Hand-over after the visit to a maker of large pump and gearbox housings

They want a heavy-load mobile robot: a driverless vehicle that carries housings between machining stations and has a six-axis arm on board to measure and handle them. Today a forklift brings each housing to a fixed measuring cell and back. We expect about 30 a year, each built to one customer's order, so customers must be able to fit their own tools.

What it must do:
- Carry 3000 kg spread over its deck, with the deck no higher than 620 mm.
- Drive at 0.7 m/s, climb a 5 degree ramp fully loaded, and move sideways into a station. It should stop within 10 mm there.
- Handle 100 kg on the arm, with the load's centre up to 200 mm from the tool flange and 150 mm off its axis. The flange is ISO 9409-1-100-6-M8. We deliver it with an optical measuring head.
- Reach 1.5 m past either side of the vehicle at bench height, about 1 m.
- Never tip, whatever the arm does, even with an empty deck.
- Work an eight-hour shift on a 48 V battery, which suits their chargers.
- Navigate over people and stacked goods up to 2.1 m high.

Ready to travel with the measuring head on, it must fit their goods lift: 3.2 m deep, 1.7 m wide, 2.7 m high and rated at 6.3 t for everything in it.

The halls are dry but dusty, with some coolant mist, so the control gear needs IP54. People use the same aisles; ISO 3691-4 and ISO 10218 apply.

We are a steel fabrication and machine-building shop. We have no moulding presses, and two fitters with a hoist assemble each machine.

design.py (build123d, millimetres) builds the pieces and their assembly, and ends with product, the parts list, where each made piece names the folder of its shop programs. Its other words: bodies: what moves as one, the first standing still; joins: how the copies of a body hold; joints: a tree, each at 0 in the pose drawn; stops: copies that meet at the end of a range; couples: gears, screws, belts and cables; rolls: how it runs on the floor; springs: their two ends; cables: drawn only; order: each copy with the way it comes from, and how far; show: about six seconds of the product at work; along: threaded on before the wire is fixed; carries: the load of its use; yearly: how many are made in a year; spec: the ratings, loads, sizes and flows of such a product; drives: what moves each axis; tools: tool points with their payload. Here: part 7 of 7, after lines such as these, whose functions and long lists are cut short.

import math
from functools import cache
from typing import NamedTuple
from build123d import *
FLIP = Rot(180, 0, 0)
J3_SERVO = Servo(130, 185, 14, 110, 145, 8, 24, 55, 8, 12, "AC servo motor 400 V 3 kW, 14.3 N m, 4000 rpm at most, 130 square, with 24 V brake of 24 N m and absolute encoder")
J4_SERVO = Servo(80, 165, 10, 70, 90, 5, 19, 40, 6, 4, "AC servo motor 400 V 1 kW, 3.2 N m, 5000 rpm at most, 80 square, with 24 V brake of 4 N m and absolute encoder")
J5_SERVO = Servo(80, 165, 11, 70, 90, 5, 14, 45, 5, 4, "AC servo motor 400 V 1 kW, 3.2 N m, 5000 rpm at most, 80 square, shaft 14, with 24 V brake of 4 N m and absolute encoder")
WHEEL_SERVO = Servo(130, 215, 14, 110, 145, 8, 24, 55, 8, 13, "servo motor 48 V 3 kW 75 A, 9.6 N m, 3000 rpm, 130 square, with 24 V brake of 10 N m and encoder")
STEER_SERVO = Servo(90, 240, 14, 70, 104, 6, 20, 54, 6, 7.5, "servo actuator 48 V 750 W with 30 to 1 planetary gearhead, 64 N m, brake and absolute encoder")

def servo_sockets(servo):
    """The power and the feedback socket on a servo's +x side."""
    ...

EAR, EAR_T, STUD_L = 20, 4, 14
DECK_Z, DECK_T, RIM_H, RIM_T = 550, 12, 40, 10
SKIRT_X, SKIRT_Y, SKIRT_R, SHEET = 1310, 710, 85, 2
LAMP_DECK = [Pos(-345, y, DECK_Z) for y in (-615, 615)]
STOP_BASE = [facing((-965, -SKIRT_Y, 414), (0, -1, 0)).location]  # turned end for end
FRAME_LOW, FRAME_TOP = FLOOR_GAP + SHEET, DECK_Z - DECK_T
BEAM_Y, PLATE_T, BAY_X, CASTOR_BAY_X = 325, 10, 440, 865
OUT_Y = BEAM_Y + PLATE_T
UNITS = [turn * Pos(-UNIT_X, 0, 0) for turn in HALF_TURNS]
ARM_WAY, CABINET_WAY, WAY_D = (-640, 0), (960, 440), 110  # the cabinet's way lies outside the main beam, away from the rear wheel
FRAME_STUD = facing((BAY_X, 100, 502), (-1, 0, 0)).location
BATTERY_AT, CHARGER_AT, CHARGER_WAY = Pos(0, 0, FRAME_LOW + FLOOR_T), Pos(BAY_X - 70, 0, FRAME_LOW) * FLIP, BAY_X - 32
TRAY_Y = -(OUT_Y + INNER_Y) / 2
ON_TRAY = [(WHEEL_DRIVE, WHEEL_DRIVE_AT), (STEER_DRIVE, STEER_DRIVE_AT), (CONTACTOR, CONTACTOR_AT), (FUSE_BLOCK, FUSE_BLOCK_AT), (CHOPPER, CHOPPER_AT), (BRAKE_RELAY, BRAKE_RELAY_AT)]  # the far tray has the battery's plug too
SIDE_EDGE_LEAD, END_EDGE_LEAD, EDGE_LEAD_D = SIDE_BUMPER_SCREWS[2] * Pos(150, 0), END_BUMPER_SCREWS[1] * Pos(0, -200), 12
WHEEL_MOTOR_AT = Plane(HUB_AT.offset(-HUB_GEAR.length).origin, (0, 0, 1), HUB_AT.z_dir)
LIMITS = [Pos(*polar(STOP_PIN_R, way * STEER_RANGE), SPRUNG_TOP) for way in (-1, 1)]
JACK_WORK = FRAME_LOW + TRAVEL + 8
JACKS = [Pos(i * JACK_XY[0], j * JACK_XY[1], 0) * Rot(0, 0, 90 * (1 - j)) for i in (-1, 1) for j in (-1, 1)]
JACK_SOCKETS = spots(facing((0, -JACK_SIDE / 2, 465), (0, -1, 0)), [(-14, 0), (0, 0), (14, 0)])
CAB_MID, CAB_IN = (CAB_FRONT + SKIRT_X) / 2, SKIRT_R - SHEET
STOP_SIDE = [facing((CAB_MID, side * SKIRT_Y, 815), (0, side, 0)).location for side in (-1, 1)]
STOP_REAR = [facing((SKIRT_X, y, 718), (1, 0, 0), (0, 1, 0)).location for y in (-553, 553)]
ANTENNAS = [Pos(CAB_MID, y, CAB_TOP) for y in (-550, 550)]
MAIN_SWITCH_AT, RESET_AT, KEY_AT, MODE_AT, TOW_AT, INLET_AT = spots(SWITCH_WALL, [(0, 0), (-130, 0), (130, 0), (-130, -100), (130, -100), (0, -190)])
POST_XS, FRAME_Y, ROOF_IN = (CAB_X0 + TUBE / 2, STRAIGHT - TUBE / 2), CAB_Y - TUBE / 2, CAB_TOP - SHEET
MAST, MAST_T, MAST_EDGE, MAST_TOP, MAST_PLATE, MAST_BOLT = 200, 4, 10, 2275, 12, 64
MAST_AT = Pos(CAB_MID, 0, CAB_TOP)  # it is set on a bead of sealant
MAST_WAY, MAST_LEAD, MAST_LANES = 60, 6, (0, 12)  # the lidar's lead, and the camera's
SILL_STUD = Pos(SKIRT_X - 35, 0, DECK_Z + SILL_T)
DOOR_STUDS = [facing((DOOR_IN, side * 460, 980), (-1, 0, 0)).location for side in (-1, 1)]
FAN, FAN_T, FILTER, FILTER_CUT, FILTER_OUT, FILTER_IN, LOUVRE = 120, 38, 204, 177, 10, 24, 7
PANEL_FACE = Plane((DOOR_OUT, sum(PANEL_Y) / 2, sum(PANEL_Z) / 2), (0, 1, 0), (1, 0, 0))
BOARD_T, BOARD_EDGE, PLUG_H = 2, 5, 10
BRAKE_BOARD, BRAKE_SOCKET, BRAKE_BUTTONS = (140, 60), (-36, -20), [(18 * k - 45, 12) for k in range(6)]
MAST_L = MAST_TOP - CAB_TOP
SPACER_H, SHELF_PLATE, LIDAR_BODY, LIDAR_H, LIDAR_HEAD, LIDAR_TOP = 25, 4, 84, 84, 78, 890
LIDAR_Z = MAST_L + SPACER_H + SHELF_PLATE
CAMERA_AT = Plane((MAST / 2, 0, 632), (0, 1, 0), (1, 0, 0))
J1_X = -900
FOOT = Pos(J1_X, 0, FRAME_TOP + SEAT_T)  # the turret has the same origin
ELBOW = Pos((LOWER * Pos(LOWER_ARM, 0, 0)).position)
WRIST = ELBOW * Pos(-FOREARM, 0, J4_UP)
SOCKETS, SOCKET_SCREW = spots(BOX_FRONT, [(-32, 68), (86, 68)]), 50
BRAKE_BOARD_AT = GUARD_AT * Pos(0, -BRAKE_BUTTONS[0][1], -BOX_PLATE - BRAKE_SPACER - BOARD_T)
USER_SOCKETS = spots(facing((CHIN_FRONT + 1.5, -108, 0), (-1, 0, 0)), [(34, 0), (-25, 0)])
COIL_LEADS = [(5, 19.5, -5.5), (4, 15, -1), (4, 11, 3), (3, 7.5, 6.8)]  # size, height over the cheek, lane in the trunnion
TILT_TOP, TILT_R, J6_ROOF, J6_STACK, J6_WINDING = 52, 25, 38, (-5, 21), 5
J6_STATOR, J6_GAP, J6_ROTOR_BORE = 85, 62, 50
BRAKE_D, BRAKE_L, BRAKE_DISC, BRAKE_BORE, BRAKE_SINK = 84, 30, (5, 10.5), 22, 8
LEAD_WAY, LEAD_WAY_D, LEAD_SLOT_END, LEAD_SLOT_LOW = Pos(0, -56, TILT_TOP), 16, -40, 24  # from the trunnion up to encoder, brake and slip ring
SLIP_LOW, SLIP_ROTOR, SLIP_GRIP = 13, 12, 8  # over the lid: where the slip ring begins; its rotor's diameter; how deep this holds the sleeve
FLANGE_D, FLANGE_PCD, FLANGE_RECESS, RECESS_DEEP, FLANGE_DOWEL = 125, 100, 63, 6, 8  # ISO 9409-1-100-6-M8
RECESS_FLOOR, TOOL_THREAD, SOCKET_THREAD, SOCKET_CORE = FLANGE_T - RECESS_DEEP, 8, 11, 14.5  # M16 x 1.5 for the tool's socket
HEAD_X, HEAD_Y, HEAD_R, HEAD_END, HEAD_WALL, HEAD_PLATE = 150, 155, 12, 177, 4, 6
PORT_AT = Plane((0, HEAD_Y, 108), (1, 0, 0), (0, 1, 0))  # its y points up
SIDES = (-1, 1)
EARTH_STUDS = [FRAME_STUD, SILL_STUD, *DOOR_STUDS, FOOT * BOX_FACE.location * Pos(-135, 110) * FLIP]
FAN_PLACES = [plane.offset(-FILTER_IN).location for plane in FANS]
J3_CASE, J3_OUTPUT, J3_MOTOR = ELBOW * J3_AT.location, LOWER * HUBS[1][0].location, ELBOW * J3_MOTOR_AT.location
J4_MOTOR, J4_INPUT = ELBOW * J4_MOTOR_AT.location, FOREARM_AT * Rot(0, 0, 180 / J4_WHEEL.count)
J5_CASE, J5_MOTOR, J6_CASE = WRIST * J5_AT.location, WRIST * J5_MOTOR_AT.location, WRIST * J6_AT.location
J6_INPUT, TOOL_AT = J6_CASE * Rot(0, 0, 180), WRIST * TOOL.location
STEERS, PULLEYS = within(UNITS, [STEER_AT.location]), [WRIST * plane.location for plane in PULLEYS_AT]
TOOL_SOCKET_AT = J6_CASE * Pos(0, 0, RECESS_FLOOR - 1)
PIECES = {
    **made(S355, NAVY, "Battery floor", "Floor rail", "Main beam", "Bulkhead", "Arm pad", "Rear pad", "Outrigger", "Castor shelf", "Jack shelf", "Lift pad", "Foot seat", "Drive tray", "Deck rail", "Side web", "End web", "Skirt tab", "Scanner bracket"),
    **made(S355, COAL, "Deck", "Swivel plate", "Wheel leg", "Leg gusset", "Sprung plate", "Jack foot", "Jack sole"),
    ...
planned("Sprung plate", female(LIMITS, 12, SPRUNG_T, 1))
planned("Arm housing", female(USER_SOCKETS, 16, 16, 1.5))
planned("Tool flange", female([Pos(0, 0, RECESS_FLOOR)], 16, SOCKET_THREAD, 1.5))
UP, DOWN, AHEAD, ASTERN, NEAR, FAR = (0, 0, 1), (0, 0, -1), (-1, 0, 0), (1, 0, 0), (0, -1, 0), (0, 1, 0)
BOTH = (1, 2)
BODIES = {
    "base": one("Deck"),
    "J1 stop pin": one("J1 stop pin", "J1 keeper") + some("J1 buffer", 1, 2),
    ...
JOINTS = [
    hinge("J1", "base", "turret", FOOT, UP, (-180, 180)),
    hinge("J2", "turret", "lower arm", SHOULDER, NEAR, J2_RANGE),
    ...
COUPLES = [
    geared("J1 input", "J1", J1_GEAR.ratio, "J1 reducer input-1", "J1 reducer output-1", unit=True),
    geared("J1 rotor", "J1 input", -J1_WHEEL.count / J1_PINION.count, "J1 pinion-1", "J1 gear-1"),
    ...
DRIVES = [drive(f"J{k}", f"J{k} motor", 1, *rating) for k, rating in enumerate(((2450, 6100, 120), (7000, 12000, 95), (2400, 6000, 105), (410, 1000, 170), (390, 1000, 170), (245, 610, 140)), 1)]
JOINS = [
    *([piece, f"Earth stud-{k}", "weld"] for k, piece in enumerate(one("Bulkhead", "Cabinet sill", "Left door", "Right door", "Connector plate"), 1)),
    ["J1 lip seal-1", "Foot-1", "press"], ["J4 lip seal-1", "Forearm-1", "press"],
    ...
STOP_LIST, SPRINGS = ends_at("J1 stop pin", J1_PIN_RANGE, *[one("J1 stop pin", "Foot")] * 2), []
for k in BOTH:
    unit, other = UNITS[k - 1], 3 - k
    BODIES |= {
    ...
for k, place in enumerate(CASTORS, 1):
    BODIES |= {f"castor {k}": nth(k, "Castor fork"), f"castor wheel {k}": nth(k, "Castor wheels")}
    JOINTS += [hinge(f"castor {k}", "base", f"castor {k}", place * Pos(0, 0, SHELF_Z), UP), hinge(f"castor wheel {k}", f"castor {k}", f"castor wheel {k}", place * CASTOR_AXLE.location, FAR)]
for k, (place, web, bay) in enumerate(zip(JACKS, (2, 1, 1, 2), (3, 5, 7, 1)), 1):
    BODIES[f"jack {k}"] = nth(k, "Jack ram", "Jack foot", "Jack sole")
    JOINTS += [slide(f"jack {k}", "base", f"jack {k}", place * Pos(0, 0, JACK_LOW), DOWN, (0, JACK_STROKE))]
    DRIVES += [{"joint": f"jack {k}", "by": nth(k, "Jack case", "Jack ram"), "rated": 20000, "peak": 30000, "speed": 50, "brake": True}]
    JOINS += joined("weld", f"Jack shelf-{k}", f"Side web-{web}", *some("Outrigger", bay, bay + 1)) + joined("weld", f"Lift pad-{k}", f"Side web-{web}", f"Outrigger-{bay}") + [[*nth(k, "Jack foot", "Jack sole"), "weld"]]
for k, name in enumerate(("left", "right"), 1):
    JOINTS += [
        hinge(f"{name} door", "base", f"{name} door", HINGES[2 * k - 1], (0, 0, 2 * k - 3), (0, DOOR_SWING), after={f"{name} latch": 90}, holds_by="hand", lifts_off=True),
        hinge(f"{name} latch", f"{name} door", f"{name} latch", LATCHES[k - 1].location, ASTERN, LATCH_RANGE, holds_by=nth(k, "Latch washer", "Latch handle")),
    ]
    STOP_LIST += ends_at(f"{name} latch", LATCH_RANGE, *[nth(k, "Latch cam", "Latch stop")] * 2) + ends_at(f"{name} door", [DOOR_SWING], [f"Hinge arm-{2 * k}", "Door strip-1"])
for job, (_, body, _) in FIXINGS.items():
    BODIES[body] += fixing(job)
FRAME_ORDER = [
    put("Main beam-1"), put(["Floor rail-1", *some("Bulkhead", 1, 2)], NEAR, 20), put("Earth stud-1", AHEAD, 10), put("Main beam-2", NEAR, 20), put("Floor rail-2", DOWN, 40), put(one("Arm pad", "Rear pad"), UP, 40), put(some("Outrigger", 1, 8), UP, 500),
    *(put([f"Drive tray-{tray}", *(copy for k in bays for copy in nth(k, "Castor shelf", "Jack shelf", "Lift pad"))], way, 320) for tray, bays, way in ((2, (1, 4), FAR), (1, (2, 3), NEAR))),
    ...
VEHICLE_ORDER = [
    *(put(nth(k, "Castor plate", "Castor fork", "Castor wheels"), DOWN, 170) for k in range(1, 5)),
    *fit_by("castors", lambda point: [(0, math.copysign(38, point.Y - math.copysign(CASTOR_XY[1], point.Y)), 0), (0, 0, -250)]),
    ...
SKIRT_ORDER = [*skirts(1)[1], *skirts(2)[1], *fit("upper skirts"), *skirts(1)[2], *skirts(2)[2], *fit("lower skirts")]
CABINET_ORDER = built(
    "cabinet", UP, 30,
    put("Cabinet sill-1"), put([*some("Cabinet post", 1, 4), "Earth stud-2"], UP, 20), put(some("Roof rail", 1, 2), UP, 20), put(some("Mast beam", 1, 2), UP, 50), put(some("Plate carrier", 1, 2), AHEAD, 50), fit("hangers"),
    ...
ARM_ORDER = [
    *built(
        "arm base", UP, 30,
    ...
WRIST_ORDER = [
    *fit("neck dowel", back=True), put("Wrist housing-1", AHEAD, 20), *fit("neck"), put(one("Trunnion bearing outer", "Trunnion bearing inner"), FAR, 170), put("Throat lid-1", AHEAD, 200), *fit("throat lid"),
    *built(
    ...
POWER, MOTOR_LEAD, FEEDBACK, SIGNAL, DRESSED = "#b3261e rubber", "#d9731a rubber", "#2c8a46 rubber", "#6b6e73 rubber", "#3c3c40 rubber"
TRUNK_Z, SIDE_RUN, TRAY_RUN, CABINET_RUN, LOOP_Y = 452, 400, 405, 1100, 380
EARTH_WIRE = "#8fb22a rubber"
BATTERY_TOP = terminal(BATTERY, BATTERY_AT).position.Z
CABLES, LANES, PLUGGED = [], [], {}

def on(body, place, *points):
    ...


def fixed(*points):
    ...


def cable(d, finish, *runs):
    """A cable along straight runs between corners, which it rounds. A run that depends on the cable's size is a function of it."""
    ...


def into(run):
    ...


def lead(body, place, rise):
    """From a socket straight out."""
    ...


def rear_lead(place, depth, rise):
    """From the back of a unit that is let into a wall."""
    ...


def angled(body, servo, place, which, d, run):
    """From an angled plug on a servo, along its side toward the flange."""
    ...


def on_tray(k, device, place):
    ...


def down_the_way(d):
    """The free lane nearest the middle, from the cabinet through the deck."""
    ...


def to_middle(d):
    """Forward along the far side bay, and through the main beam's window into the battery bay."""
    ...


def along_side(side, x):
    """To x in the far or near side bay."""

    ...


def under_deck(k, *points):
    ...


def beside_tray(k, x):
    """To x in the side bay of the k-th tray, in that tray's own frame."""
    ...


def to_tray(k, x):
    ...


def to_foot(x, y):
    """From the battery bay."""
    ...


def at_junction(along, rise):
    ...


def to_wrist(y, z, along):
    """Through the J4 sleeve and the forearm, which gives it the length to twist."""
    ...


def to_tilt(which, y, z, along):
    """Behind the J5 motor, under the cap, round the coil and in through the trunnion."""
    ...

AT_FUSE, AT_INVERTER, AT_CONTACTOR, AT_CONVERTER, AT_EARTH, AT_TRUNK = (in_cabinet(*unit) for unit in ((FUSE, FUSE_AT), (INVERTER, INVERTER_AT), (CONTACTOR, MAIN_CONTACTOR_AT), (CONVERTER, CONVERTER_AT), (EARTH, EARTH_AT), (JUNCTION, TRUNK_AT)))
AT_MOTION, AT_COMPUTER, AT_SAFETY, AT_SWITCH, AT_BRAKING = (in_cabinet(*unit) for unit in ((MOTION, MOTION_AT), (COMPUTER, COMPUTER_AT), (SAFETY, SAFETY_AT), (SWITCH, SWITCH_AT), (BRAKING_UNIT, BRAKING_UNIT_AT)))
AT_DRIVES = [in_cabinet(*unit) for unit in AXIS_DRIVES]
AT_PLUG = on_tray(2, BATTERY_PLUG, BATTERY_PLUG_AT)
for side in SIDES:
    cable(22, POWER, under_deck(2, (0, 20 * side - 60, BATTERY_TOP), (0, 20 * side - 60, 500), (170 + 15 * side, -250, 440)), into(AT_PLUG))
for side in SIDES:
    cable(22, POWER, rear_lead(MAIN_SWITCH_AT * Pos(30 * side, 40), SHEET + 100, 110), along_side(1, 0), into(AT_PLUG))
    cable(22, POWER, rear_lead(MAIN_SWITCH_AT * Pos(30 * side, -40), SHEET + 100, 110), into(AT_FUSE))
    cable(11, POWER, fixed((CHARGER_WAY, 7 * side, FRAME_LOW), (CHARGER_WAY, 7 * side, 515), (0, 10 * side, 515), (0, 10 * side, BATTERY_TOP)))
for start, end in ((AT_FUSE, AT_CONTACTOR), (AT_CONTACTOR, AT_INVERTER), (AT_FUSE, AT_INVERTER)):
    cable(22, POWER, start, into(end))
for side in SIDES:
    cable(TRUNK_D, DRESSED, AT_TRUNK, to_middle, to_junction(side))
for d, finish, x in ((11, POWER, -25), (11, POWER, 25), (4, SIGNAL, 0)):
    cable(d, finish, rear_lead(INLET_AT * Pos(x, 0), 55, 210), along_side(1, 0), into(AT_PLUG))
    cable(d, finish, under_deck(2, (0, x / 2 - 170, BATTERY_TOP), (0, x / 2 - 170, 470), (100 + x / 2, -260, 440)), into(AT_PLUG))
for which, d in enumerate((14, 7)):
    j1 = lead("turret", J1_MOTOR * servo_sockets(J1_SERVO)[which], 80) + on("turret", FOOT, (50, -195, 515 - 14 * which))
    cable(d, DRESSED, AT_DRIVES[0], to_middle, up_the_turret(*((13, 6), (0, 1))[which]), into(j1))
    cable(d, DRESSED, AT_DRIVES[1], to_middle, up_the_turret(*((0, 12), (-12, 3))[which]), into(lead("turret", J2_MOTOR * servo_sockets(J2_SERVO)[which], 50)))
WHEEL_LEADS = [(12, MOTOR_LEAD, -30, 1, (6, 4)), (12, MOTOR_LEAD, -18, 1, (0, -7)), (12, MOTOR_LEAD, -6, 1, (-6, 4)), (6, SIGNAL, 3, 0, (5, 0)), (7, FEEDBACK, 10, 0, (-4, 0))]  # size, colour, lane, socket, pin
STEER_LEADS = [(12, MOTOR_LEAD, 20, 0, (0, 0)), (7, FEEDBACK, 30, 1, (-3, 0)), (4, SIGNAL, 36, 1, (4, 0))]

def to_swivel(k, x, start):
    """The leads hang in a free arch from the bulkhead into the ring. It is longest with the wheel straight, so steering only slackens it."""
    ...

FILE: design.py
for k in BOTH:
    unit, swivel = UNITS[k - 1], f"swivel {k}"
    wheel_drive, steer_drive, contactor, fuse_block, chopper, brake_relay = (on_tray(k, *mounted) for mounted in ON_TRAY)
    cable(16, POWER, AT_FUSE, to_tray(k, 130), into(contactor))
    cable(16, POWER, AT_FUSE, to_tray(k, 320), into(fuse_block))
    cable(16, POWER, contactor, into(fuse_block))
    for d, load in ((12, wheel_drive), (12, wheel_drive), (9, steer_drive)):
        cable(d, POWER, fuse_block, into(load))
    for d, finish in ((9, POWER), (9, POWER), (4, SIGNAL)):
        cable(d, finish, wheel_drive, into(chopper))
    for source in (wheel_drive, steer_drive):
        cable(5, SIGNAL, source, into(brake_relay))
    cable(5, SIGNAL, rear_lead(TOW_AT * Pos(0, 8 * (2 * k - 3)), 47, 220), to_tray(k, 80), into(brake_relay))
    cable(5, SIGNAL, AT_SAFETY, to_tray(k, 100), into(contactor))
    for source in (AT_COMPUTER, AT_SAFETY):
        cable(6, SIGNAL, source, to_tray(k, -200), into(wheel_drive))
    cable(6, SIGNAL, wheel_drive, into(steer_drive))
    for jack in JACKS[k - 1 :: 2]:
        for socket, d, finish, source in zip(JACK_SOCKETS, (9, 6), (POWER, SIGNAL), (fuse_block, steer_drive)):
            cable(d, finish, lead("base", jack * socket, 50), into(source))
        x, y, _ = jack.position
        cable(5, SIGNAL, AT_SAFETY, along_side(math.copysign(1, y), x - math.copysign(70, x) if y < 0 else x + 70), into(lead("base", jack * JACK_SOCKETS[2], 50)))
    for d, finish, x, which, spot in WHEEL_LEADS:
        cable(d, finish, brake_relay if finish == SIGNAL else wheel_drive, to_swivel(k, x, -290), into(lead(swivel, unit * WHEEL_MOTOR_AT.location * servo_sockets(WHEEL_SERVO)[which] * Pos(*spot), 63)))
    for d, finish, x, which, spot in STEER_LEADS:
        cable(d, finish, brake_relay if finish == SIGNAL else steer_drive, to_swivel(k, x, -100), on(swivel, unit, (150 + x, 195, 245)), into(lead(swivel, STEERS[k - 1] * servo_sockets(STEER_SERVO)[which] * Pos(*spot), 80)))
    for place in LIMITS:
        cable(4, SIGNAL, lead(f"carrier {k}", unit * place * Pos(0, 0, 30), 65), under_deck(k, (-740, -190, 495), (-740, -OUT_Y + 40, 445), (-740, TRAY_Y + 60, 430)), into(steer_drive))
    x, y, z = STOP_BASE[0].position
    cable(6, SIGNAL, AT_SAFETY, (beside_tray(k, x), down_the_way)[k - 1], under_deck(k, (x, y + 130, z), (x, y + 47, z)))
    x, y, z = SIDE_EDGE_LEAD.position
    cable(5, SIGNAL, AT_SAFETY, beside_tray(k, x), under_deck(k, (x, -480, 260), (x, -480, z), (x, -SKIRT_Y, z)))
    x, y, z = END_EDGE_LEAD.position
    cable(5, SIGNAL, AT_SAFETY, beside_tray(k, 1110), under_deck(k, (1150, -BEAM_Y, SIDE_RUN), (1200, y, SIDE_RUN), (1200, y, z), (SKIRT_X, y, z)))
    cable(6, SIGNAL, AT_SAFETY, (down_the_way, along_side(-1, -980))[k - 1], under_deck(k, (1080, 594, 330), (1080, 594, 183), (1140, 586, 178), (1168, 573, 141), (1222, 622, 141)))
    x, y, _ = LAMP_DECK[k - 1].position
    cable(5, SIGNAL, AT_SAFETY, along_side(2 * k - 3, x + 60), fixed((x, y, 470), (x, y, DECK_Z - 22)))
    cable(5, SIGNAL, AT_COMPUTER, into(rear_lead(ANTENNAS[k - 1], 22, 70)))
    cable(4, SIGNAL, AT_CONVERTER, into(rear_lead(FAN_PLACES[k - 1] * Pos(50, 50), FAN_T, 60)))
for source, socket, x, y in ((AT_MOTION, SOCKETS[0] * Pos(-12, 0), -20, -30), (AT_SAFETY, SOCKETS[0] * Pos(12, 0), -30, -20), (AT_CONVERTER, SOCKETS[1], -20, 30)):
    cable(7, SIGNAL, source, to_middle, to_foot(x, y), on("base", FOOT, (ARM_WAY[0] - J1_X + x, y, 20)), into(rear_lead(FOOT * socket, 22, 50)))
for place in STOP_SIDE + STOP_REAR:
    _, y, z = (place * Pos(0, 0, -127)).position
    cable(6, SIGNAL, AT_SAFETY, fixed((CABINET_RUN, y, z)), into(rear_lead(place, 47, 80)))
for source, place in ((AT_SAFETY, RESET_AT), (AT_SAFETY, KEY_AT), (AT_SAFETY, MODE_AT), (AT_SAFETY, TOW_AT * Pos(-8, 0)), (AT_CONVERTER, TOW_AT * Pos(8, 0))):
    cable(6, SIGNAL, source, into(rear_lead(place, 47, 110)))
cable(4, SIGNAL, fixed((CHARGER_WAY + 12, 0, FRAME_LOW), (CHARGER_WAY + 12, 0, 525), (0, 0, 525), (0, 0, BATTERY_TOP)))
cable(5, SIGNAL, under_deck(2, (0, -130, BATTERY_TOP), (0, -130, 480), (130, -250, 440)), into(AT_PLUG))
cable(5, SIGNAL, AT_COMPUTER, along_side(1, 0), into(AT_PLUG))
BONDS = [
    [into(AT_INVERTER)],
    [into(lead("base", SILL_STUD * Pos(0, 0, STUD_L), 60))],
    [to_middle, into(lead("base", FRAME_STUD * Pos(0, 0, STUD_L), 70))],
    [to_middle, to_foot(32, -15), on("base", FOOT, (292, -15, 20), (255, -60, 70)), into(lead("base", EARTH_STUDS[-1] * Pos(0, 0, STUD_L), 35))],
    *([fixed((1130, side * 400, 900), (1160, side * 440, 780)), into(lead(f"{name} door", stud * Pos(0, 0, STUD_L), 60))] for side, name, stud in zip(SIDES, ("left", "right"), DOOR_STUDS)),
]
for runs in BONDS:
    cable(6, EARTH_WIRE, AT_EARTH, *runs)
cable(8, POWER, AT_FUSE, into(AT_CONVERTER))
for k, (at_drive, before) in enumerate(zip(AT_DRIVES, [AT_MOTION] + AT_DRIVES)):
    cable(12 if k < 3 else 9, POWER, AT_INVERTER, into(at_drive))
    cable(7, SIGNAL, before, into(at_drive))  # EtherCAT and 24 V
    cable(9, POWER, at_drive, into([*AT_DRIVES, AT_BRAKING][k + 1]))  # the common DC link
    cable(5, SIGNAL, AT_SAFETY, into(at_drive))  # safe stop and safe torque off
    for d, finish in ((4, SIGNAL),) if k < 2 else ((12 if k < 3 else 9, MOTOR_LEAD), (6, FEEDBACK)):
        cable(d, finish, at_drive, into(AT_TRUNK))
for controller in (AT_MOTION, AT_COMPUTER, AT_SAFETY):
    cable(5, POWER, AT_CONVERTER, into(controller))
    cable(5, SIGNAL, controller, into(AT_SWITCH))
for start, end in ((AT_CONVERTER, AT_SWITCH), (AT_SWITCH, AT_TRUNK), (AT_SAFETY, AT_CONTACTOR), (AT_SAFETY, AT_INVERTER), (AT_SAFETY, AT_MOTION), (AT_SAFETY, AT_TRUNK), (AT_SAFETY, AT_BRAKING)):
    cable(5, SIGNAL, start, into(end))
cable(6, SIGNAL, AT_COMPUTER, fixed((1150, -500, 1250), (1180, -500, 950)), on("left door", PANEL_FACE.location, (-100, -100, -100), (-100, -100, -45)))
MAST_RUNS = [fixed((CABINET_RUN, 0, ROOF_IN - 130 + x), (CAB_MID + x, 0, ROOF_IN - 110 + x)) for x in MAST_LANES]
cable(MAST_LEAD, SIGNAL, AT_SWITCH, MAST_RUNS[0], on("base", MAST_AT, (0, 0, MAST_L + SPACER_H), (62, 0, MAST_L + 13), (59, 0, LIDAR_Z + 42)))
cable(MAST_LEAD, SIGNAL, AT_SWITCH, MAST_RUNS[1], on("base", MAST_AT, (MAST_LANES[1], 0, CAMERA_AT.origin.Z), (MAST / 2, 0, CAMERA_AT.origin.Z)))
cable(8, SIGNAL, AT_TRUNK, to_middle, to_foot(20, 25), on("base", FOOT, (280, 25, 20), (255, 50, 70)), into(rear_lead(FOOT * BRAKE_BOARD_AT * Pos(*BRAKE_SOCKET), PLUG_H, 30)))

for which, finish in enumerate((MOTOR_LEAD, FEEDBACK)):
    d, y = (12, 6)[which], 15 * which - 105
    j3 = angled("arm housing", J3_SERVO, J3_MOTOR, which, d, 50) + on("arm housing", ELBOW, (-80, y, 140), (0, y + 20, 185))
    cable(d, finish, at_junction(0.3 * which - 1, 70), into(j3))
    d = (9, 6)[which]
    cable(d, finish, at_junction(1 - 0.6 * which, 35), into(angled("arm housing", J4_SERVO, J4_MOTOR, 1 - which, d, 20)))
    y = 10 * which - 5
    cable(d, finish, to_wrist(y, 8, 0.2 * which - 0.5), on("forearm", WRIST, (218, y, 8), (198, y - 6, 55)), angled("forearm", J5_SERVO, J5_MOTOR, which, d, 0)[:1])
    user = lead("arm housing", ELBOW * USER_SOCKETS[which] * Pos(0, 0, -16) * FLIP, 66) + on("arm housing", ELBOW, (-94, -60, 120), (-30, -60, 145))
    cable(5, SIGNAL, at_junction(0.15 * which - 0.9, 35), into(user))
LEAD_Y = LEAD_WAY.position.Y
cable(COIL_LEADS[0][0], MOTOR_LEAD, to_tilt(0, -7, 2, -0.8), on("tilt housing", WRIST, (-2, -J6_STATOR / 2, 4)))
cable(COIL_LEADS[1][0], FEEDBACK, to_tilt(1, 1, 4, -0.7), on("tilt housing", WRIST, (4, LEAD_Y + 2, 1), (4, LEAD_Y, J6_ROOF - 2), (4, -31, J6_ROOF - 2)))
cable(COIL_LEADS[3][0], SIGNAL, to_tilt(3, 0, -4, -0.6), on("tilt housing", WRIST, (2, LEAD_Y + 3, -6), (0, LEAD_Y + 3, TILT_TOP + 18), (0, -BRAKE_D / 2, TILT_TOP + 18)))
cable(COIL_LEADS[2][0], SIGNAL, to_tilt(2, -5, -6, -0.5), on("tilt housing", WRIST, (-4, LEAD_Y, -3), (-2, LEAD_Y - 2, TILT_TOP + BRAKE_L + 6), (0, -BRAKE_BORE / 2 - 2, TILT_TOP + BRAKE_L + 6)))
cable(4, SIGNAL, on("tool", WRIST, (0, 0, TILT_TOP + SLIP_LOW + SLIP_GRIP)), on("tool", TOOL_SOCKET_AT, (0, 0, -TOOL_THREAD)))
HUB_BACK = HEAD_Y - HEAD_WALL - 40
cable(5, SIGNAL, on("tool", TOOL_SOCKET_AT, (0, 0, 26)), on("tool", TOOL_AT, (0, 0, 62), (10, 70, 62), (10, HUB_BACK, 62)))
cable(4, SIGNAL, on("tool", TOOL_AT, (45, HUB_BACK, 62), (45, 35, 62), (45, 35, HEAD_END - 50)))
cable(4, SIGNAL, on("tool", TOOL_AT, (-20, HUB_BACK, 62), (-20, 80, 62), (0, 80, PORT_AT.origin.Z), (0, HEAD_Y - 45, PORT_AT.origin.Z)))


def plain(value):
    """Points as lists of numbers."""
    if isinstance(value, dict):
        return {key: plain(entry) for key, entry in value.items()}
    if isinstance(value, (list, tuple, Vector)):
        return [plain(entry) for entry in value]
    return round(value, 4) + 0.0 if isinstance(value, float) else value


product = plain({
    "name": "Heavy-load mobile robot with six-axis arm",
    "yearly": 30,
    "pieces": PIECES,
    "bodies": BODIES,
    "joins": JOINS,
    "joints": JOINTS,
    "stops": STOP_LIST,
    "couples": COUPLES,
    "springs": SPRINGS,
    "rolls": {"along": AHEAD, "wheels": [[f"wheel {k}", f"Tyre-{k}"] for k in BOTH] + [[f"castor wheel {k}", f"Castor wheels-{k}"] for k in range(1, 5)]},
    "drives": DRIVES,
    "tools": [{"on": "Tool flange-1", "at": TOOL_AT.position, "payload_kg": 100}],  # in place of the measuring head, with its centre within 200 of the flange's face and 150 of its axis
    "cables": CABLES,
    "order": FRAME_ORDER + VEHICLE_ORDER + CABINET_ORDER + SKIRT_ORDER + ARM_ORDER + WRIST_ORDER,
    "show": [
        {"move": {"roll": 600}, "seconds": 1.1},
        {"move": {"steering 1": 90, "steering 2": 90} | {f"jack {k}": JACK_WORK for k in range(1, 5)}, "seconds": 0.8},
        {"move": {"J2": 60, "J3": -60}, "seconds": 0.8},
        {"move": {"J1": 80, "J2": 90, "J3": -70, "J5": -20}, "seconds": 1.1},
        {"move": {"J1": -100, "J2": 70, "J3": -70, "J4": 60, "J5": -60, "J6": 180}, "seconds": 1.6},
        {"move": {"J1": 0, "J2": 0, "J3": 0, "J4": 0, "J5": 0, "J6": 0}, "seconds": 1.2},
        {"move": {"steering 1": 0, "steering 2": 0} | {f"jack {k}": 0 for k in range(1, 5)}, "seconds": 0.6},
    ],
    "carries": [{"on": ["Deck-1"], "newtons": 29400}],
    "spec": {"grams": 2300000, "volts": 48, "run_hours": 8, "mates": [["Tool flange-1", f"PCD {FLANGE_PCD}"]]},
})
